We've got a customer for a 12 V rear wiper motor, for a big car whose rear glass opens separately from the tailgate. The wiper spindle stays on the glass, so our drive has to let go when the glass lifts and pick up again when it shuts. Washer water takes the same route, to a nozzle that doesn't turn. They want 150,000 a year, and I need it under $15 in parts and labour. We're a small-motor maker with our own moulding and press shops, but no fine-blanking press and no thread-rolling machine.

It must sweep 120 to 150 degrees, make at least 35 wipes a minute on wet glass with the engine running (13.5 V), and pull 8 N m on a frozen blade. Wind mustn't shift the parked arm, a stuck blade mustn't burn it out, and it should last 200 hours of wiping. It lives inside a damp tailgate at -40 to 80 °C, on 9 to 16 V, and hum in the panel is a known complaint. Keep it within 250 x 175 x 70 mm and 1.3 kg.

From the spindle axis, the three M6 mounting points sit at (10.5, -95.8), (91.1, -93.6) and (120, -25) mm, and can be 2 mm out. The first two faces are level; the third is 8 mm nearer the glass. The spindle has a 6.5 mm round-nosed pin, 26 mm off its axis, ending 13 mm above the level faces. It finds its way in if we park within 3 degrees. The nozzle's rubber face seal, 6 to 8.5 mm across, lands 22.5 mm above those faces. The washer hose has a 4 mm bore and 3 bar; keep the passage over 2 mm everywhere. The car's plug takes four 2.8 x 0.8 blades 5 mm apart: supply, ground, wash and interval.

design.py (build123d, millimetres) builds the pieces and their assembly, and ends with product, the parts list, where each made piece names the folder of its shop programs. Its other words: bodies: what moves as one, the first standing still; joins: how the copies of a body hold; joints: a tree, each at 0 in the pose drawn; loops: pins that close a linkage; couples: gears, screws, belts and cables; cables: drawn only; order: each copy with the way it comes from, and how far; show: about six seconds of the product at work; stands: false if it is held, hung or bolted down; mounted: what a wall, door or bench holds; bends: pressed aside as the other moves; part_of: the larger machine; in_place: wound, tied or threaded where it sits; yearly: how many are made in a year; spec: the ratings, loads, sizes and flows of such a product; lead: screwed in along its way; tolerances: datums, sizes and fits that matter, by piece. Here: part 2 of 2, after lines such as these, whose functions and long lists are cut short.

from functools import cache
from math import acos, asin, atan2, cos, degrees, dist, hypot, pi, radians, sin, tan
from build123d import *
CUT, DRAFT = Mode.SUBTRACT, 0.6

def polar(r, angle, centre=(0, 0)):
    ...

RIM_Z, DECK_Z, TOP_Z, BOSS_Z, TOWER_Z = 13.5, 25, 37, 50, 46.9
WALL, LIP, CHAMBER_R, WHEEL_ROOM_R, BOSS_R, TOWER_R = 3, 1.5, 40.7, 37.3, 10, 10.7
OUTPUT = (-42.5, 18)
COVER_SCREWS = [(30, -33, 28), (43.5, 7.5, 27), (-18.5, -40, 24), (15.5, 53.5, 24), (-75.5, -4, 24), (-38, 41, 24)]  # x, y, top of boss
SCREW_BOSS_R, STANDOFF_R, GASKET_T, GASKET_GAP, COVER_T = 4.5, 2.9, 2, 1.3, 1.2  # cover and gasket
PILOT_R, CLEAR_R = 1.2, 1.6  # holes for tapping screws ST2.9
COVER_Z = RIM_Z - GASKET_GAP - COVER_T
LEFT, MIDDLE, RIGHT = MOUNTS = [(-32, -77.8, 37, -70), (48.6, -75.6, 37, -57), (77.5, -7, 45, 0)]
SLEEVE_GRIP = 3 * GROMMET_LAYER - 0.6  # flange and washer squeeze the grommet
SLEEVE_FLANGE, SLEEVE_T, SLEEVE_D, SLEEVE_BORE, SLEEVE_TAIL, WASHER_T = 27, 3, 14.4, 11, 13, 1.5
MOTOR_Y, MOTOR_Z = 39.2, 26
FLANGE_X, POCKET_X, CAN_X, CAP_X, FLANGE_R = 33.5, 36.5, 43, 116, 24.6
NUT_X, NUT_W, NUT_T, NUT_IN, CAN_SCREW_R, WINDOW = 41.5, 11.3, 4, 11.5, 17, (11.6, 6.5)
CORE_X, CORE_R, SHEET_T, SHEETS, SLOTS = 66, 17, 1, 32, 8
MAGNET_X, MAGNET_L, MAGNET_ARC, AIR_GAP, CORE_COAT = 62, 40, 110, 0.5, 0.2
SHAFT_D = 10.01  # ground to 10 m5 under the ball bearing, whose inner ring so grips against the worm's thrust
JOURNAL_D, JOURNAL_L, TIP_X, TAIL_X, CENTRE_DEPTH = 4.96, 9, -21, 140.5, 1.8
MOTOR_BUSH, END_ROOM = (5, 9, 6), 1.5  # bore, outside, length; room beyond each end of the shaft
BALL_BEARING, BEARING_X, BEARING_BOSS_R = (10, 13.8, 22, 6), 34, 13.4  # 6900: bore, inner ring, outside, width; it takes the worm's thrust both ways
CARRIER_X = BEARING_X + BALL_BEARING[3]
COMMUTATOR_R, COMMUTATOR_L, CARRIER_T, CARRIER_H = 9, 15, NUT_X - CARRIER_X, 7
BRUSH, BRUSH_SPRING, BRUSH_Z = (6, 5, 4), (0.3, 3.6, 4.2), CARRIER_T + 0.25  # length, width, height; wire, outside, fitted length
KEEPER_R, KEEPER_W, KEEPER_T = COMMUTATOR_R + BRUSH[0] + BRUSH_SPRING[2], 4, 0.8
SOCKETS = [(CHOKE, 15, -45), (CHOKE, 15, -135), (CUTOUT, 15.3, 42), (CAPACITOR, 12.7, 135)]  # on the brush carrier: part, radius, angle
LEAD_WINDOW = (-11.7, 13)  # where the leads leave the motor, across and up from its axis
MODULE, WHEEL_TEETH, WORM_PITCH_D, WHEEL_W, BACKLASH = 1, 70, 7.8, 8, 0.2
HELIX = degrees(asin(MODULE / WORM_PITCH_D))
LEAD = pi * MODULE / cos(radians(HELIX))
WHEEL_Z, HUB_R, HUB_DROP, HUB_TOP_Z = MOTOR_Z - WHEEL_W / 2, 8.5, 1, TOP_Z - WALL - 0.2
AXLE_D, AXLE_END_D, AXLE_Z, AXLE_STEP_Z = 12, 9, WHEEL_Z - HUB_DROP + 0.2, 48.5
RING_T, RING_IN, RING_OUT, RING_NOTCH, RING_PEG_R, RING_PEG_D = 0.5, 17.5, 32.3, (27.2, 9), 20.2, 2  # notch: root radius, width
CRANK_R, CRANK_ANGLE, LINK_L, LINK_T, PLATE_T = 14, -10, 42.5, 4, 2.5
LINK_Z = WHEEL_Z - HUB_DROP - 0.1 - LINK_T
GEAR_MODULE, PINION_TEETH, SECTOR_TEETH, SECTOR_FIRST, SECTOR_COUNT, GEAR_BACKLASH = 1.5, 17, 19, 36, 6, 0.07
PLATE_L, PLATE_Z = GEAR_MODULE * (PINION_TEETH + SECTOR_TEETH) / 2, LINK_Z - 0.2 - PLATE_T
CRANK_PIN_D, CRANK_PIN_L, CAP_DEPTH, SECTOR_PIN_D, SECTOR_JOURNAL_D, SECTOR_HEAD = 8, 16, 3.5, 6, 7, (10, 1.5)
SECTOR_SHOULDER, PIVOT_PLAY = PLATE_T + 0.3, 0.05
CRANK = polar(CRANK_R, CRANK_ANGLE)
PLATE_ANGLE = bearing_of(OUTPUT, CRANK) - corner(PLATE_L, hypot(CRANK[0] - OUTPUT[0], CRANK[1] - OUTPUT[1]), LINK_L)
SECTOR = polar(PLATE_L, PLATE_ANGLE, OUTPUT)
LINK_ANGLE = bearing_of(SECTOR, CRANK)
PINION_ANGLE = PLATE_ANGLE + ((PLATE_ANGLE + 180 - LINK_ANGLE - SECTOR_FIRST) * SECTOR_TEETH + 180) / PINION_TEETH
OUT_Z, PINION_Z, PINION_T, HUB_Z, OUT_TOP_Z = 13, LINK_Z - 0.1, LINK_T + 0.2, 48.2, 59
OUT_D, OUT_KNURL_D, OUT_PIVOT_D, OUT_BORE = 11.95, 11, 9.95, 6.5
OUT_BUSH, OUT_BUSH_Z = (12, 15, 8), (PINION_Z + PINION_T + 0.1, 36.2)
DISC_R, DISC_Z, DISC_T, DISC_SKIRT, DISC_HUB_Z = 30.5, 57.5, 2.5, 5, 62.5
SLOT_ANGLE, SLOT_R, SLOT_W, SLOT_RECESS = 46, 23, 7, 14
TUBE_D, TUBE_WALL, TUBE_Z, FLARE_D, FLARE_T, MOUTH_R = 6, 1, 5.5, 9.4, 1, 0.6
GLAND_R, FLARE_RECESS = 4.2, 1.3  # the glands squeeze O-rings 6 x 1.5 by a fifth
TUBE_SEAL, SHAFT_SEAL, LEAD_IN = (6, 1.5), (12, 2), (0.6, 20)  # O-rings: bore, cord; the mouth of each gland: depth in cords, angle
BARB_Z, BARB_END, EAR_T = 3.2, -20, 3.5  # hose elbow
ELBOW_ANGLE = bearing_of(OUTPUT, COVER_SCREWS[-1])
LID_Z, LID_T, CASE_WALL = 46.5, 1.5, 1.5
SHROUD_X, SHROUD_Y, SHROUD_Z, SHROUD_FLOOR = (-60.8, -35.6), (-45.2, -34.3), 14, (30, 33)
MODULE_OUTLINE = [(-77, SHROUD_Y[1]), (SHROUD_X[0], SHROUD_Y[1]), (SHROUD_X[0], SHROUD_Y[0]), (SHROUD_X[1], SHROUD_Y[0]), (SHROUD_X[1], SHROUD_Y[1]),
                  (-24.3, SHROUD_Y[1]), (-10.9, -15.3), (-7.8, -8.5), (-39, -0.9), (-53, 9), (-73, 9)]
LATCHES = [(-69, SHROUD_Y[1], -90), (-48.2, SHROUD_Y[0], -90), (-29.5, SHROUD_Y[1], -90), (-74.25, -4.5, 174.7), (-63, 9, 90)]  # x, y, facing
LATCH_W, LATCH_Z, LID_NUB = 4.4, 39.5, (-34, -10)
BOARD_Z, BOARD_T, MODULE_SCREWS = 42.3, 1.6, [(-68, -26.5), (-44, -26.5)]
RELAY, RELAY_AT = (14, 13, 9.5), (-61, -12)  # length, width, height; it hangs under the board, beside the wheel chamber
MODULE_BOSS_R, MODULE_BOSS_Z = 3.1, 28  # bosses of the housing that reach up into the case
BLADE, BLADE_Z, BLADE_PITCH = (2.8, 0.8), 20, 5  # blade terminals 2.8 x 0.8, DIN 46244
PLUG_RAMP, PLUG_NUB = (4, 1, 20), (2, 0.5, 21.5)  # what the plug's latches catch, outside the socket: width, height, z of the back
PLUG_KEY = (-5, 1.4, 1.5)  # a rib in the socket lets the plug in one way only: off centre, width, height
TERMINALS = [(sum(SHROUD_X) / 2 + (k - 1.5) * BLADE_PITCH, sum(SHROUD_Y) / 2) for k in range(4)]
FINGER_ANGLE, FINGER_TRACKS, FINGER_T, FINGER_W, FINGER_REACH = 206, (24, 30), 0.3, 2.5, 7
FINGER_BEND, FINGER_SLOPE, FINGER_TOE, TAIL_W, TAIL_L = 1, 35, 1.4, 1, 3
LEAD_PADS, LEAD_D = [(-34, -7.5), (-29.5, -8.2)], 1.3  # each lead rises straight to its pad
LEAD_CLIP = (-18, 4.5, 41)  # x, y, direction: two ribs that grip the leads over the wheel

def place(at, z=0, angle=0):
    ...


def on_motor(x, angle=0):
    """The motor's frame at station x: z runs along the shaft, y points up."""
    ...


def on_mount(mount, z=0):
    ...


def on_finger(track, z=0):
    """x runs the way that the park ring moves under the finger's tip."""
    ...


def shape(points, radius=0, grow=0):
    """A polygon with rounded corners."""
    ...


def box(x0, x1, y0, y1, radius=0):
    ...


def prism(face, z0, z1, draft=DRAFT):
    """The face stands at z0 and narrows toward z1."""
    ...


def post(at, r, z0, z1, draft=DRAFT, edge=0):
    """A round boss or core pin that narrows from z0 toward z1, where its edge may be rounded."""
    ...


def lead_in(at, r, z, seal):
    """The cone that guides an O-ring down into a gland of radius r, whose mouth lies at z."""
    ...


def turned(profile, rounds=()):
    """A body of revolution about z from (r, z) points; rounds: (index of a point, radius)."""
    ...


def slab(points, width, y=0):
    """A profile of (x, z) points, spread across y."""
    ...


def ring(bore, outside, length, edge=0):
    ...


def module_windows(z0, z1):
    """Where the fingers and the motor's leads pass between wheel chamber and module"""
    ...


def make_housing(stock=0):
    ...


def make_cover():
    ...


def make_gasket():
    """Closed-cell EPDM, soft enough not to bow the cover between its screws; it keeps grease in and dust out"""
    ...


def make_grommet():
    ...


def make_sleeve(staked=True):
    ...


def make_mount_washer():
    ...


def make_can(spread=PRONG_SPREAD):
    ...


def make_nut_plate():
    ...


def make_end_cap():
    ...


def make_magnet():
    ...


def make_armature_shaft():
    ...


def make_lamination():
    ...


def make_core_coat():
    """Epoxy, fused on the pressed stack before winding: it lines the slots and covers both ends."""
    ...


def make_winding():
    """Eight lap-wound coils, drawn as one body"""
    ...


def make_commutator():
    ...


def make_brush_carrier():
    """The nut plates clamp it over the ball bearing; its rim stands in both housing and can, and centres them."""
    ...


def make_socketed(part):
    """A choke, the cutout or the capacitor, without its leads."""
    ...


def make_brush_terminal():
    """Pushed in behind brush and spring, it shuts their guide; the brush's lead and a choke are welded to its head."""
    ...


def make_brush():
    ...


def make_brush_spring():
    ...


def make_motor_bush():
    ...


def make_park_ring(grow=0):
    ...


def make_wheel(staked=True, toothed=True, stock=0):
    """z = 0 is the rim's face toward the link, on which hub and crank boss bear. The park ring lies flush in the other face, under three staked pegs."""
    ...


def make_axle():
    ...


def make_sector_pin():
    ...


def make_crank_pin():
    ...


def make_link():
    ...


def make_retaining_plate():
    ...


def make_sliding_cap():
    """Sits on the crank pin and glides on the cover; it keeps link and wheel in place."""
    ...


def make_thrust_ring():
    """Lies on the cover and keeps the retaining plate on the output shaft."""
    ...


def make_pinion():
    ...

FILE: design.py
def output_profile():
    """The outside of the output shaft, from its inner end."""
    pivot, knurl, body = OUT_PIVOT_D / 2, OUT_KNURL_D / 2, OUT_D / 2
    points = [(pivot - 0.2, OUT_Z), (pivot, OUT_Z + 0.2), (pivot, PINION_Z), (knurl, PINION_Z), (knurl, PINION_Z + PINION_T), (body, PINION_Z + PINION_T),
              (body, HUB_Z - 0.6), (body - 0.25, HUB_Z), (knurl, HUB_Z), (knurl, OUT_TOP_Z - 0.5), (knurl - 0.5, OUT_TOP_Z)]
    return [(r, z - OUT_Z) for r, z in points]


def make_output_shaft():
    return turned([(OUT_BORE / 2, 0), *output_profile(), (OUT_BORE / 2, OUT_TOP_Z - OUT_Z)])


def make_output_bush():
    return ring(*OUT_BUSH)

# ---------------------------------------------------------------- drive disc and washer passage


@cache
def make_disc():
    """z = 0 is its face. The pin of the wiper arm's spindle drops into the slot."""
    hub, foot, skirt = DISC_HUB_Z - DISC_Z, HUB_Z - DISC_Z, DISC_R - 2.2
    with BuildPart() as part:
        add(turned([(0, hub), (11.7, hub), (12.7, 0), (DISC_R - 0.1, 0), (DISC_R, -DISC_SKIRT), (skirt, -DISC_SKIRT), (skirt - 0.1, -DISC_T), (10, -DISC_T),
                    (9.8, hub - 2.8), (8.4, hub - 2.8), (8.2, foot), (0, foot)], [(1, 2.6), (2, 1.5), (3, 1.2)]))
        with PolarLocations(0, 6, 30):
            add([prism(box(7.5, skirt + 0.5, -0.8, 0.8), -DISC_T + 0.5, 0.2 - DISC_SKIRT, 0), prism(box(7.5, 10.5, -0.8, 0.8), hub - 2.5, -DISC_T + 0.5, 0)])
        slot = lambda width: Pos(SLOT_R + 10, 0) * box(-10 - width / 2, 15, -width / 2, width / 2, width / 2 - 0.01)
        add(prism(slot(SLOT_RECESS + 3), -1, -3.7, 0) & post((0, 0), DISC_R - 0.5, 0, -DISC_SKIRT, 0))
        add([prism(slot(SLOT_RECESS), 0, -1.2, 10), prism(slot(SLOT_W), -DISC_SKIRT, 0, -DRAFT)], mode=CUT)
        add([post((0, 0), OUT_KNURL_D / 2 - 0.04, foot, OUT_TOP_Z - DISC_Z + 0.2, 0), post((0, 0), GLAND_R, foot, hub, 0)], mode=CUT)
        add([post((0, 0), FLARE_D / 2 + 0.7, hub, hub - FLARE_RECESS, 0), post((0, 0), OUT_KNURL_D / 2 + 0.2, foot, foot + 3.2, 3)], mode=CUT)
        add(lead_in((0, 0), GLAND_R, hub - FLARE_RECESS, TUBE_SEAL), mode=CUT)
    return part.part


def make_washer_tube():
    bore, outside, top = TUBE_D / 2 - TUBE_WALL, TUBE_D / 2, DISC_HUB_Z - TUBE_Z
    return turned([(bore, 0), (outside - 0.4, 0), (outside, 0.4), (outside, top - FLARE_T), (FLARE_D / 2, top - FLARE_T), (FLARE_D / 2, top), (bore, top)], [(6, MOUTH_R)])


def barb_bore():
    return Plane((0, 0, BARB_Z), z_dir=(1, 0, 0)) * post((0, 0), 1.5, BARB_END, 0)


@cache
def make_elbow():
    """Its barb takes a washer hose of 4 mm bore."""
    reach = hypot(COVER_SCREWS[-1][0] - OUTPUT[0], COVER_SCREWS[-1][1] - OUTPUT[1])
    with BuildPart() as part:
        add(post((0, 0), 5.7, COVER_Z, BARB_Z))
        add(post((0, 0), 5.6, BARB_Z, 0, 20))
        add(prism(box(0, reach + 4.2, -4.2, 4.2, 3), COVER_Z, COVER_Z - EAR_T, 1))
        add(Plane((0, 0, BARB_Z), z_dir=(1, 0, 0)) * turned([(0, -2), (3.1, -2), (3.1, -11), (2.5, -12), (2.5, BARB_END + 4), (2.8, BARB_END + 4), (2.2, BARB_END), (0, BARB_END)]))
        add([post((0, 0), GLAND_R, COVER_Z, COVER_Z - 1.9, 0), post((0, 0), TUBE_D / 2 - 0.04, COVER_Z, TUBE_Z, 0), post((0, 0), 2, TUBE_Z, 1.5)], mode=CUT)
        add([lead_in((0, 0), GLAND_R, COVER_Z, TUBE_SEAL), barb_bore(), post((reach, 0), CLEAR_R, COVER_Z, 0, 0)], mode=CUT)
    return part.part


# ---------------------------------------------------------------- control module


def module_outline(inset=0):
    return shape(MODULE_OUTLINE, 1.2, -inset)


def shroud_outline(inset=0):
    return box(SHROUD_X[0] + inset, SHROUD_X[1] - inset, SHROUD_Y[0] + inset, SHROUD_Y[1] - inset, 1.2)


PLUG_CATCHES = [(place(LATCHES[1], 0, -90), PLUG_RAMP), (place((SHROUD_X[1], TERMINALS[0][1])), PLUG_NUB)]


@cache
def case_hollow():
    """The room for the board: deep beside the wheel chamber, shallow over it and over the plug."""
    with BuildPart() as part:
        add(prism(module_outline(CASE_WALL), LID_Z, DECK_Z + 1.3))
        add(post((0, 0), CHAMBER_R + 2, DECK_Z, TOP_Z + 1.3), mode=CUT)
        add(prism(box(SHROUD_X[0] - 0.3, -20, -50, SHROUD_Y[1] + CASE_WALL + 0.4), DECK_Z, SHROUD_FLOOR[1]), mode=CUT)
        add([post(at, r, DECK_Z, top) for at in MODULE_SCREWS for r, top in ((3.3, BOARD_Z), (MODULE_BOSS_R + 1.5, MODULE_BOSS_Z + 1.5))], mode=CUT)
    return part.part


@cache
def make_case():
    with BuildPart() as part:
        add(prism(module_outline(), LID_Z, DECK_Z))
        lean = (LID_Z - DECK_Z) * tan(radians(DRAFT))
        add(prism(shroud_outline(lean + 0.05), DECK_Z, SHROUD_Z))
        add([post((0, 0), CHAMBER_R + 0.4, DECK_Z, TOP_Z), case_hollow(), prism(shroud_outline(CASE_WALL + 0.2), SHROUD_Z, SHROUD_FLOOR[0])], mode=CUT)
        add([place(at, 0, at[2]) * slab([(-0.6, LID_Z), (0, LID_Z), (0.7, LATCH_Z + 1), (0.7, LATCH_Z), (-0.6, LATCH_Z)], LATCH_W - 0.6) for at in LATCHES])
        for side in (-1, 1):  # ribs that guard the middle latch and the plug's
            add(place(LATCHES[1], 0, -90) * prism(Pos(0, side * (LATCH_W / 2 + 2.7)) * box(-1.2, 2, -0.8, 0.8), LID_Z, SHROUD_Z))
        for seat, (width, height, back) in PLUG_CATCHES:
            add(seat * slab([(-0.6, back), (height, back), (height, back - 0.8), (-0.6, back - 0.8 - 2 * (height + 0.6))], width))
        off, width, height = PLUG_KEY
        add(place((LATCHES[1][0] + off, SHROUD_Y[1] - CASE_WALL - 0.2)) * prism(box(-width / 2, width / 2, -height, 0.5), SHROUD_FLOOR[0], SHROUD_Z + 1))
        add([post(at, CLEAR_R, DECK_Z, BOARD_Z, -0.5) for at in MODULE_SCREWS], mode=CUT)
        add([place(at) * prism(box(0.03 - BLADE[0] / 2, BLADE[0] / 2 - 0.03, -BLADE[1] / 2, BLADE[1] / 2), *SHROUD_FLOOR, 0) for at in TERMINALS], mode=CUT)
        add([*module_windows(TOP_Z, TOP_Z + 2), *[post(at, MODULE_BOSS_R + 0.2, DECK_Z, MODULE_BOSS_Z) for at in MODULE_SCREWS]], mode=CUT)
    return part.part


def latch_window(at):
    return place(at, 0, at[2]) * prism(box(-0.6, 4, -LATCH_W / 2, LATCH_W / 2), LATCH_Z - 0.2, LID_Z + LID_T, -DRAFT)

@cache
def make_lid():
    with BuildPart() as part:
        add(prism(module_outline(), LID_Z, LID_Z + LID_T, 0))
        fillet(part.edges().group_by(Axis.Z)[-1], 0.5)
        add(prism(module_outline(CASE_WALL + 0.2), LID_Z, LID_Z - 1.2, 0) - prism(module_outline(CASE_WALL + 1.2), LID_Z, LID_Z - 1.2, 0))
        add(prism(place(LID_NUB, 0, 15) * box(-1.8, 1.8, -0.8, 0.8, 0.5), LID_Z + LID_T, LID_Z + LID_T + 2, 0))
        for at in LATCHES:  # loops that snap over the barbs of the case
            add(place(at, 0, at[2]) * prism(box(0.1, 1.6, -LATCH_W / 2 - 1.7, LATCH_W / 2 + 1.7), LID_Z, LATCH_Z - 2))
            add(place(at, 0, at[2]) * prism(box(-1, 2.2, -LATCH_W / 2 - 1.7, LATCH_W / 2 + 1.7), LID_Z, LID_Z + LID_T, 0))
            add(latch_window(at), mode=CUT)
    return part.part


FINGER_PINS = [tuple((on_finger(track) * Pos(-FINGER_REACH, 0)).position)[:2] for track in FINGER_TRACKS]


def make_board():
    with BuildPart() as part:
        with BuildSketch():
            add(module_outline(CASE_WALL + 0.5))
            for points, d in ((MODULE_SCREWS, 3.2), (TERMINALS, 1.6), (FINGER_PINS, 1.3), (LEAD_PADS, 1.3)):
                with Locations(points):
                    Circle(d / 2, mode=CUT)
        extrude(amount=BOARD_T)
    return part.part


def make_relay():
    """Drawn without its pins."""
    length, width, height = RELAY
    return prism(box(-length / 2, length / 2, -width / 2, width / 2, 0.5), 0, height, 0)


def terminal_outline():
    """Blade, a body that is caught between the case's floor and the board, and solder tail."""
    half, floor, shoulder = BLADE[0] / 2, SHROUD_FLOOR[1] - BLADE_Z, BOARD_Z - BLADE_Z
    side = [(half - 0.6, 0), (half, 1.2), (half, floor), (half + 0.6, floor), (half + 0.6, shoulder), (0.6, shoulder), (0.6, shoulder + TAIL_L)]
    return side + [(-x, y) for x, y in reversed(side)]


def make_terminal():
    with BuildPart() as part:
        add(prism(shape(terminal_outline()), -BLADE[1] / 2, BLADE[1] / 2, 0))
    return part.part


def finger_path():
    """The middle of the strip as (x, z): down from the board, aslant to the park ring at the origin, and up again."""
    radius, slope = FINGER_BEND + FINGER_T / 2, radians(FINGER_SLOPE)
    low = FINGER_T / 2 - radius * (1 / cos(slope) - 1)
    toe = radius * tan(slope) + FINGER_TOE
    return [(-FINGER_REACH, BOARD_Z + TAIL_L - WHEEL_Z - WHEEL_W), (-FINGER_REACH, low + FINGER_REACH * tan(slope)), (0, low), polar(toe, FINGER_SLOPE, (0, low))]


def make_finger():
    with BuildPart() as part:
        with BuildSketch(Plane.XZ):
            with BuildLine():
                FilletPolyline(*finger_path(), radius=FINGER_BEND + FINGER_T / 2)
            trace(line_width=FINGER_T)
        extrude(amount=FINGER_W / 2, both=True)
        shoulder = BOARD_Z - WHEEL_Z - WHEEL_W
        add([prism(box(-10, 0, side * TAIL_W / 2, side * FINGER_W), shoulder, shoulder + 5, 0) for side in (-1, 1)], mode=CUT)
    return part.part


# ---------------------------------------------------------------- standard parts


def make_screw(d, length, head_d, head_h, point):
    """A pan head screw with a cross recess; point: the length and end radius of its tip."""
    with BuildPart() as part:
        add(turned([(0, -length), (point[1], -length), (d / 2, point[0] - length), (d / 2, 0), (head_d / 2, 0), (head_d / 2, head_h), (0, head_h)], [(5, 0.5 * head_h)]))
        with Locations((0, 0, head_h)), PolarLocations(0, 2, angular_range=180):
            Box(0.55 * head_d, 0.2 * d, head_h, mode=CUT)
    return part.part


def make_tapping_screw(length):
    return make_screw(2.9, length, 5.5, 2.4, (2.3, 0.3))


def make_o_ring(bore, cord):
    with BuildPart() as part:
        Torus((bore + cord) / 2, cord / 2)
    return part.part


if __name__ == "__main__":
    origin = (0, 0)
    grommet, sleeve, lamination, magnet, terminal, finger = make_grommet(), make_sleeve(), make_lamination(), make_magnet(), make_terminal(), make_finger()
    brush, brush_spring, brush_terminal, nut_plate, motor_bush, output_bush = make_brush(), make_brush_spring(), make_brush_terminal(), make_nut_plate(), make_motor_bush(), make_output_bush()
    socketed = [on_motor(NUT_X, angle) * Pos(r, 0) * make_socketed(part) for part, r, angle in SOCKETS]
    can_screw, cover_screw, module_screw = make_screw(4, 14, 8, 3.1, (0.5, 1.55)), make_tapping_screw(9.5), make_tapping_screw(25)
    bore, race, outside, width = BALL_BEARING
    screw_x = FLANGE_X + (CAN_SCREW_R - 2) * tan(radians(DRAFT))
    assembly = Compound(children=[
        Location() * make_housing(),  # Gear housing-1
        Pos(0, 0, RIM_Z - (GASKET_GAP + GASKET_T) / 2) * make_gasket(),  # Gasket-1
        Pos(0, 0, COVER_Z) * make_cover(),  # Cover-1
        *[place(at, COVER_Z) * Rot(180, 0, 0) * cover_screw for at in COVER_SCREWS[:-1]],  # Cover screw
        *[on_mount(mount, mount[2]) * grommet for mount in MOUNTS],  # Grommet
        *[on_mount(mount, mount[2]) * sleeve for mount in MOUNTS],  # Sleeve
        *[on_mount(mount, mount[2] - SLEEVE_GRIP - WASHER_T) * make_mount_washer() for mount in MOUNTS],  # Mount washer
        on_motor(CAN_X) * make_can(),  # Motor can-1
        on_motor(CAP_X) * make_end_cap(),  # End cap-1
        *[on_motor(MAGNET_X, a) * magnet for a in (0, 180)],  # Magnet
        *[on_motor(NUT_X, a) * Pos(0, CAN_SCREW_R) * nut_plate for a in (0, 180)],  # Nut plate
        *[on_motor(screw_x, a) * Pos(0, CAN_SCREW_R) * Rot(180, 0, 0) * can_screw for a in (0, 180)],  # Can screw
        *[on_motor(x) * motor_bush for x in (TIP_X, TAIL_X - MOTOR_BUSH[2])],  # Motor bush
        on_motor(BEARING_X) * ring(race + 0.1, outside, width),  # Bearing outer ring-1
        on_motor(BEARING_X) * ring(bore, race, width),  # Bearing inner ring-1
        on_motor(CARRIER_X) * make_brush_carrier(),  # Brush carrier-1
        *[on_motor(CARRIER_X + BRUSH_Z, a) * brush for a in (0, 180)],  # Brush
        *[on_motor(CARRIER_X + BRUSH_Z + BRUSH[2] / 2, a) * Pos(COMMUTATOR_R + BRUSH[0], 0) * Rot(0, 90, 0) * brush_spring for a in (0, 180)],  # Brush spring
        *[on_motor(CARRIER_X, a) * Plane.YZ.offset(KEEPER_R).location * brush_terminal for a in (0, 180)],  # Brush terminal
        *socketed[:2],  # Choke
        socketed[2],  # Thermal cutout-1
        socketed[3],  # Capacitor-1
        on_motor(0) * make_armature_shaft(),  # Armature shaft-1
        on_motor(CARRIER_X) * make_commutator(),  # Commutator-1
        *[on_motor(CORE_X + k * SHEET_T) * lamination for k in range(SHEETS)],  # Lamination
        on_motor(CORE_X) * make_core_coat(),  # Core insulation-1
        on_motor(CORE_X) * make_winding(),  # Winding-1
        place(origin, WHEEL_Z, CRANK_ANGLE) * make_wheel(),  # Worm wheel-1
        place(origin, WHEEL_Z + WHEEL_W - RING_T, CRANK_ANGLE) * make_park_ring(),  # Park ring-1
        place(origin, AXLE_Z) * make_axle(),  # Wheel axle-1
        place(SECTOR, LINK_Z, LINK_ANGLE) * make_link(),  # Toothed link-1
        place(CRANK, LINK_Z - CAP_DEPTH) * make_crank_pin(),  # Crank pin-1
        place(CRANK, LINK_Z) * make_sliding_cap(),  # Sliding cap-1
        place(SECTOR, LINK_Z - SECTOR_SHOULDER) * make_sector_pin(),  # Sector pin-1
        place(OUTPUT, PLATE_Z, PLATE_ANGLE) * make_retaining_plate(),  # Retaining plate-1
        place(OUTPUT, PINION_Z, PINION_ANGLE) * make_pinion(),  # Pinion-1
        place(OUTPUT, OUT_Z) * make_output_shaft(),  # Output shaft-1
        place(OUTPUT, COVER_Z + COVER_T) * make_thrust_ring(),  # Thrust ring-1
        *[place(OUTPUT, z) * output_bush for z in OUT_BUSH_Z],  # Output bush
        place(OUTPUT, (OUT_BUSH_Z[1] + OUT_BUSH[2] + TOWER_Z) / 2) * make_o_ring(*SHAFT_SEAL),  # Shaft seal-1
        place(OUTPUT, TOWER_Z) * ring(12.1, 18, 1),  # Thrust washer-1
        place(OUTPUT, DISC_Z, SLOT_ANGLE) * make_disc(),  # Drive disc-1
        place(OUTPUT, TUBE_Z) * make_washer_tube(),  # Washer tube-1
        place(OUTPUT, COVER_Z - 0.95) * make_o_ring(*TUBE_SEAL),  # Tube seal-1
        place(OUTPUT, OUT_TOP_Z + 0.9) * make_o_ring(*TUBE_SEAL),  # Tube seal-2
        place(OUTPUT, 0, ELBOW_ANGLE) * make_elbow(),  # Hose elbow-1
        place(COVER_SCREWS[-1], COVER_Z - EAR_T) * Rot(180, 0, 0) * make_tapping_screw(13),  # Elbow screw-1
        Location() * make_case(),  # Module case-1
        *[place(at, BLADE_Z) * Rot(90, 0, 0) * terminal for at in TERMINALS],  # Terminal
        Pos(0, 0, BOARD_Z) * make_board(),  # Circuit board-1
        place(RELAY_AT, BOARD_Z - RELAY[2]) * make_relay(),  # Relay-1
        *[on_finger(track, WHEEL_Z + WHEEL_W) * finger for track in FINGER_TRACKS],  # Contact finger
        *[place(at, BOARD_Z + BOARD_T) * module_screw for at in MODULE_SCREWS],  # Module screw
        Location() * make_lid(),  # Module lid-1
    ])


def made(folder, material, finish, **more):
    return {"folder": folder, "material": material, "finish": finish, **more}


def copies(name, count):
    return [f"{name}-{k + 1}" for k in range(count)]


def steps(names, way, travel, **more):
    return [{"put": [name], "from": way, "travel": travel, **more} for name in names]


def along_leg(mount):
    return [*polar(1, mount[3]), 0]


BLACK, X, Z, BACK, DOWN = "#2e2d2b plastic", [1, 0, 0], [0, 0, 1], [-1, 0, 0], [0, 0, -1]
LAMINATIONS, TERMINAL_NAMES, FINGERS = copies("Lamination", SHEETS), copies("Terminal", 4), copies("Contact finger", 2)
SUPPRESSORS = [*copies("Choke", 2), "Thermal cutout-1", "Capacitor-1"]


def in_motor(across, up, along):
    """A point by its place on the brush carrier."""
    return CARRIER_X + along, MOTOR_Y + across, MOTOR_Z + up


def cable(points, d=0.7, finish="copper"):
    ways = [(Vector(b) - Vector(a)).normalized() for a, b in zip([points[0], *points], [*points[1:], points[-1]])]
    return {"d": d, "finish": finish, "through": [["frame", list(at), list(way)] for at, way in zip(points, ways)]}


def motor_lead(side, start, pad):
    """Through the duct, over the wheel and straight up to its pad on the board."""
    across, up = LEAD_WINDOW[0], LEAD_WINDOW[1] - 0.6 + side * LEAD_D / 2
    clip = [(*polar(side * LEAD_D / 2, LEAD_CLIP[2] + 90, polar(along, LEAD_CLIP[2], LEAD_CLIP)), TOP_Z - WALL - 1) for along in (16, 6, -6, -11)]
    duct = [in_motor(across, up, along) for along in (7, 1, -8, -16)] + [(6, 25.2, MOTOR_Z + up - 1.5)]
    return cable([*start, *duct, *clip, *[(*pad, z) for z in (TOP_Z - WALL, TOP_Z + 1, BOARD_Z)]], LEAD_D, "red plastic" if side > 0 else "black plastic")


def motor_wiring():
    """Plus runs through cutout, choke and brush, minus back through the other choke; the capacitor lies across the two leads."""
    plus, minus, cutout, capacitor = [lambda turn=0, up=0, p=p, r=r, a=a: in_motor(*polar(r, a + turn), CARRIER_T + p[2] + up) for p, r, a in SOCKETS]
    over = lambda angle, r=16, along=12: in_motor(*polar(r, angle), along)
    wires = [[cutout(-7), over(0, along=16), plus()], [capacitor(-7), over(90, 14), cutout(7, 1.5), cutout(7)], [capacitor(7), over(180, 13), minus(0, 1.5), minus()]]
    for side, choke in ((1, plus), (-1, minus)):
        head = lambda up: in_motor(side * KEEPER_R, up, CARRIER_H + 1.5)
        wires += [[choke(9 * side, -6), head(-2)], [in_motor(side * 13.5, 0, BRUSH_Z + BRUSH[2]), in_motor(side * 15, 0, CARRIER_H + 3), head(0)]]
    leads = [motor_lead(1, [cutout(7), cutout(14, 1.5), over(95)], LEAD_PADS[0]), motor_lead(-1, [minus(), minus(-10, 1.5), over(175, along=14)], LEAD_PADS[1])]
    return leads + [cable(points) for points in wires]


product = {
    "name": "Rear wiper gearmotor",
    "yearly": 150000,
    "pieces": {
        "Gear housing": made("housing", "PBT-GF30", BLACK),
        "Gasket": made("gasket", "foam", "black rubber"),  # closed-cell EPDM
        "Cover": made("cover", "galvanised steel DX51D", "zinc steel"),
        "Grommet": made("grommet", "rubber EPDM", "black rubber"),
        "Sleeve": made("sleeve", "cold-heading steel C10C", "zinc steel", set=True),
        "Mount washer": made("mount_washer", "steel DC01", "zinc steel"),
        "Motor can": made("can", "galvanised steel DX51D", "zinc steel", set=True),
        "End cap": made("end_cap", "PA6-GF30", BLACK),
        "Nut plate": made("nut_plate", "steel DC01", "zinc steel", threads=[{"male": False, "d": 4, "pitch": 0.7, "from": [0, 0, 0], "to": [0, 0, NUT_T]}]),
        "Motor bush": made("motor_bush", "sintered bronze", "bronze"),
        "Brush carrier": made("brush_carrier", "PA6-GF30 V0", BLACK),
        "Brush spring": made("brush_spring", "spring steel", "steel"),
        "Brush terminal": made("brush_terminal", "brass C260", "brass"),
        "Armature shaft": made("armature_shaft", "steel C45", "steel"),
        "Lamination": made("lamination", "steel DC01", "steel"),
        "Worm wheel": made("worm_wheel", "acetal (POM)", "white plastic", set=True),
        "Park ring": made("park_ring", "brass C260", "brass"),
        "Wheel axle": made("wheel_axle", "case-hardening steel 16MnCr5", "steel"),
        "Toothed link": made("toothed_link", "steel C45", "steel"),
        "Sliding cap": made("sliding_cap", "acetal (POM)", "white plastic"),
        "Sector pin": made("sector_pin", "case-hardening steel 16MnCr5", "steel"),
        "Retaining plate": made("retaining_plate", "structural steel S355", "steel"),
        "Thrust ring": made("thrust_ring", "acetal (POM)", "white plastic"),
        "Pinion": made("pinion", "sintered steel", "steel"),
        "Output shaft": made("output_shaft", "steel C45", "steel"),
        "Output bush": made("output_bush", "sintered bronze", "bronze"),
        "Drive disc": made("drive_disc", "PA6-GF30", "#3a3937 plastic"),
        "Washer tube": made("washer_tube", "brass C260", "brass"),
        "Hose elbow": made("hose_elbow", "acetal (POM)", BLACK),
        "Module case": made("module_case", "PA6", BLACK),
        "Module lid": made("module_lid", "PA6", "#3a3937 plastic"),
        "Terminal": made("terminal", "brass C260", "tin"),
        "Contact finger": made("contact_finger", "phosphor bronze", "bronze", flexible=True),
        "Circuit board": made("circuit_board", "FR4", "green plastic"),
        "Magnet": {"bought": "ferrite arc magnet R21.5 x 4 x 40, Br 0.38 T, HcJ 300 kA/m", "material": "ferrite", "finish": "dark grey paint", "grams": 29},
        "Commutator": {"bought": "hook commutator 18 x 10, 8 bars", "material": "copper", "finish": "copper", "grams": 12},
        "Winding": {"bought": "enamelled copper wire 0.5, 8 coils of 35 turns, 12 V", "material": "copper", "finish": "copper", "grams": 65},
        "Core insulation": {"bought": "epoxy resin coating powder, class F", "material": "epoxy resin", "finish": "green plastic", "grams": 3},
        "Choke": {"bought": "rod choke 3.3 uH 8 A, 5 x 13, copper wire on a ferrite core", "material": "copper", "finish": "copper", "grams": 1.5},
        "Thermal cutout": {"bought": "bimetal motor protector 12 V, holds 5 A, opens at 150 C, resets itself", "material": "steel", "finish": "steel", "grams": 1},
        "Capacitor": {"bought": "radial ceramic capacitor 470 nF 100 V", "material": "ceramic", "finish": "blue plastic", "grams": 0.2},
        "Relay": {"bought": "automotive changeover relay for circuit boards, 12 V coil, 20 A, 14 x 13 x 9.5", "material": "PBT-GF30", "finish": BLACK, "grams": 4},
        "Brush": {"bought": "copper-graphite brush 5 x 4 x 6 with lead", "material": "copper-graphite", "finish": "dark grey paint", "grams": 0.5},
        "Bearing outer ring": {"bought": "BEARING 6900"},  # clearance C3, for its tight seat
        "Bearing inner ring": {"bought": "BEARING 6900"},
        "Crank pin": {"bought": "ISO2338 8x16"},
        "Thrust washer": {"bought": "shim washer DIN 988 12 x 18 x 1, stainless", "material": "stainless steel 304", "finish": "steel", "grams": 1},
        "Shaft seal": {"bought": "ORING 12x2"},
        "Tube seal": {"bought": "ORING 6x1.5"},
        "Can screw": {"bought": "ISO7045 M4x14", "finish": "zinc flake steel"},  # silver, to ISO 10683, for 480 h of salt spray; tightened to 0.7 N m
        "Cover screw": {"bought": "TAPPING 2.9x9.5"},
        "Elbow screw": {"bought": "TAPPING 2.9x13"},
        "Module screw": {"bought": "TAPPING 2.9x25"},
    },
    "bodies": {
        "frame": ["Gear housing-1"],  # with the brushes, which slide in their guides as they wear
        "armature": ["Armature shaft-1", "Commutator-1", "Core insulation-1", "Winding-1", "Bearing inner ring-1", *LAMINATIONS],
        "wheel": ["Worm wheel-1", "Park ring-1"],
        "link": ["Toothed link-1", "Crank pin-1", "Sliding cap-1", "Sector pin-1"],
        "plate": ["Retaining plate-1"],
        "output": ["Output shaft-1", "Pinion-1", "Drive disc-1"],
    },

    "joins": [
        *[[name, "Gear housing-1", "press"] for name in ("Wheel axle-1", "Output bush-1", "Output bush-2", "Motor bush-1")],
        *[[name, "Brush carrier-1", "press"] for name in SUPPRESSORS + copies("Brush terminal", 2)],
        *[[f"{a}-{k}", b if "-" in b else f"{b}-{k}", how] for k in (1, 2, 3)
          for a, b, how in (("Grommet", "Gear housing-1", "snap"), ("Sleeve", "Grommet", "press"), ("Sleeve", "Mount washer", "stake"))],
        *[[name, "Motor can-1", "glue"] for name in copies("Magnet", 2)],
        *[[f"Can screw-{k}", f"Nut plate-{k}", "glue"] for k in (1, 2)],  # a thread lock that is coated on the screws
        ["Motor can-1", "End cap-1", "stake"], ["Motor bush-2", "End cap-1", "press"],
        *[[name, "Armature shaft-1", "press"] for name in ("Commutator-1", "Bearing inner ring-1", *LAMINATIONS)],
        ["Winding-1", "Commutator-1", "weld"], ["Winding-1", "Core insulation-1", "tie"], ["Core insulation-1", "Lamination-1", "glue"],  # fused under the hooks; the resin bonds to the whole stack
        ["Worm wheel-1", "Park ring-1", "stake"],
        ["Crank pin-1", "Toothed link-1", "press"], ["Sector pin-1", "Toothed link-1", "press"], ["Sliding cap-1", "Crank pin-1", "press"],
        ["Pinion-1", "Output shaft-1", "press"], ["Drive disc-1", "Output shaft-1", "press"],
        ["Washer tube-1", "Hose elbow-1", "press"],
        *[[name, "Module case-1", "press"] for name in TERMINAL_NAMES],
        *[[name, "Circuit board-1", "solder"] for name in TERMINAL_NAMES + FINGERS + ["Relay-1"]],
        ["Module lid-1", "Module case-1", "snap"],
    ],
    "joints": [
        {"name": "motor", "type": "hinge", "on": "frame", "moves": "armature", "at": [BEARING_X + BALL_BEARING[3] / 2, MOTOR_Y, MOTOR_Z], "axis": X},
        {"name": "wheel", "type": "hinge", "on": "frame", "moves": "wheel", "at": [0, 0, MOTOR_Z], "axis": Z},
        {"name": "wipe", "type": "hinge", "on": "frame", "moves": "output", "at": [*OUTPUT, MOTOR_Z], "axis": Z},
        {"name": "plate", "type": "hinge", "on": "output", "moves": "plate", "at": [*OUTPUT, PLATE_Z + 1], "axis": Z},
        {"name": "sector", "type": "hinge", "on": "plate", "moves": "link", "at": [*SECTOR, PLATE_Z + 1], "axis": Z},
    ],
    "loops": [{"between": ["link", "wheel"], "at": [*CRANK, MOTOR_Z], "axis": Z}],
    "couples": [
        {"follows": "wheel", "drive": "motor", "ratio": 1 / WHEEL_TEETH, "between": ["Worm wheel-1", "Armature shaft-1"]},
        {"follows": "plate", "drive": "sector", "ratio": SECTOR_TEETH / PINION_TEETH, "between": ["Pinion-1", "Toothed link-1"]},
    ],
    "bends": [[name, "Park ring-1"] for name in FINGERS],
    "cables": motor_wiring(),
    "order": [
        {"put": ["Gear housing-1"]},
        *steps(["Motor bush-1"], X, 70), *steps(["Output bush-1"], DOWN, 20), *steps(["Output bush-2"], Z, 20), *steps(["Wheel axle-1"], DOWN, 40),
        {"group": "armature", "steps": [
            {"put": ["Armature shaft-1"]}, *steps(LAMINATIONS, X, 80), {"put": ["Core insulation-1"], "in_place": "poured"},
            *steps(["Commutator-1"], BACK, 80), {"put": ["Winding-1"], "in_place": "wound"},
            {"group": "carrier", "steps": [{"put": ["Brush carrier-1"]}, {"put": SUPPRESSORS, "from": X, "travel": 10}]}, *steps(["@carrier"], BACK, 80),
            {"put": ["Bearing outer ring-1", "Bearing inner ring-1"], "from": BACK, "travel": 65},  # pressed on by its inner ring; the outer ring later slides into its seat
            *[{"put": [f"{name}-{k + 1}"], "from": [0, side, 0], "travel": 16} for name in ("Brush", "Brush spring") for k, side in enumerate((1, -1))],
            {"put": copies("Brush terminal", 2), "from": X, "travel": 10}]},
        *steps(["@armature"], X, 70),  # its leads are drawn through the duct and pressed into their clip
        {"group": "stator", "steps": [{"put": ["Motor can-1"]}, {"put": copies("Magnet", 2), "from": X, "travel": 70},
                                      {"group": "cap", "steps": [{"put": ["End cap-1"]}, *steps(["Motor bush-2"], BACK, 35)]}, *steps(["@cap"], X, 15)]},
        *steps(["@stator"], X, 115),
        *steps(["Nut plate-1"], Z, 15), *steps(["Nut plate-2"], DOWN, 15),
        *[{"put": [f"Can screw-{k + 1}"], "path": [[-14, 0, 0], [0, 0, side * 20]]} for k, side in enumerate((1, -1))],
        {"group": "crank wheel", "steps": [{"put": ["Worm wheel-1"]}, *steps(["Park ring-1"], Z, 15)]},
        {"put": ["@crank wheel"], "path": [[0, 0, -30]], "lead": LEAD * WHEEL_TEETH / tan(radians(HELIX)), "at": [0, 0, MOTOR_Z]},  # it turns as its teeth slide into the worm
        {"group": "linkage", "steps": [{"put": ["Toothed link-1"]}, *steps(["Crank pin-1"], Z, 15), *steps(["Sliding cap-1", "Retaining plate-1", "Sector pin-1"], DOWN, 15),
                                       {"group": "spindle", "steps": [{"put": ["Output shaft-1"]}, *steps(["Pinion-1"], DOWN, 15)]}, *steps(["@spindle"], Z, 15)]},
        *steps(["@linkage"], DOWN, 55),
        *steps(["Thrust ring-1", "Gasket-1", "Cover-1"], DOWN, 20), {"put": copies("Cover screw", len(COVER_SCREWS) - 1), "from": DOWN, "travel": 15},
        {"group": "case", "steps": [{"put": ["Module case-1"]}, {"put": TERMINAL_NAMES, "from": Z, "travel": 30}]}, *steps(["@case"], Z, 45),
        {"group": "board", "steps": [{"put": ["Circuit board-1"]}, *steps(["Relay-1"], DOWN, 10), {"put": FINGERS, "from": DOWN, "travel": 10}]},
        *steps(["@board"], Z, 25),  # it is threaded on the two long leads, which are then soldered from above with the terminals, and trimmed
        {"put": copies("Module screw", 2), "from": Z, "travel": 30}, *steps(["Module lid-1"], Z, 20),
        *steps(["Shaft seal-1", "Thrust washer-1", "Drive disc-1"], Z, 20),
        {"group": "tube", "steps": [{"put": ["Washer tube-1"]}, *steps(["Tube seal-2"], DOWN, 60)]},  # each greased ring passes the tube's knurl before a gland squeezes it
        *steps(["@tube"], Z, 65),  # a forked pusher seats the ring on the shaft's end before the flange comes down
        *steps(["Tube seal-1", "Hose elbow-1", "Elbow screw-1"], DOWN, 20),  # an anvil backs the tube's flange while the elbow is pressed on
        *[{"put": [f"Grommet-{k + 1}"], "from": along_leg(mount), "travel": 32} for k, mount in enumerate(MOUNTS)],
        {"put": copies("Sleeve", 3), "from": Z, "travel": 15}, {"put": copies("Mount washer", 3), "from": DOWN, "travel": 30},
    ],
    "tolerances": {"Armature shaft": {"features": [{"at": [SHAFT_D / 2, 0, BEARING_X + BALL_BEARING[3] / 2], "size": [-0.004, 0.002]}]}},
    "show": [{"move": {"motor": -2 * 360 * WHEEL_TEETH}, "seconds": 6, "steady": True}],
    "stands": False,
    "mounted": copies("Sleeve", 3),
    "part_of": "tailgate of a car",
    "spec": {
        "volts": 12, "watts": 30,
        "work": [  # at stall: 12 A through 1 ohm at 0.034 N m/A, and a greased worm that passes half
            {"drive": "motor", "by": "motor", "out": "wheel", "travel": 5.1, "newtons": 9500, "rated": 400},
            {"drive": "wheel", "by": "motor", "out": "wipe", "travel": 130, "newtons": 8000, "rated": 14000}],
        "loads": [{"joint": "wipe", "newton_metres": 8}, {"in": "Washer tube-1", "bar": 3}],
        "flows": [{"of": "water", "bar": 3, "in": [*polar(BARB_END + 1, ELBOW_ANGLE, OUTPUT), BARB_Z], "out": [*OUTPUT, DISC_HUB_Z - 1], "bore": 2.5}],
    },
}
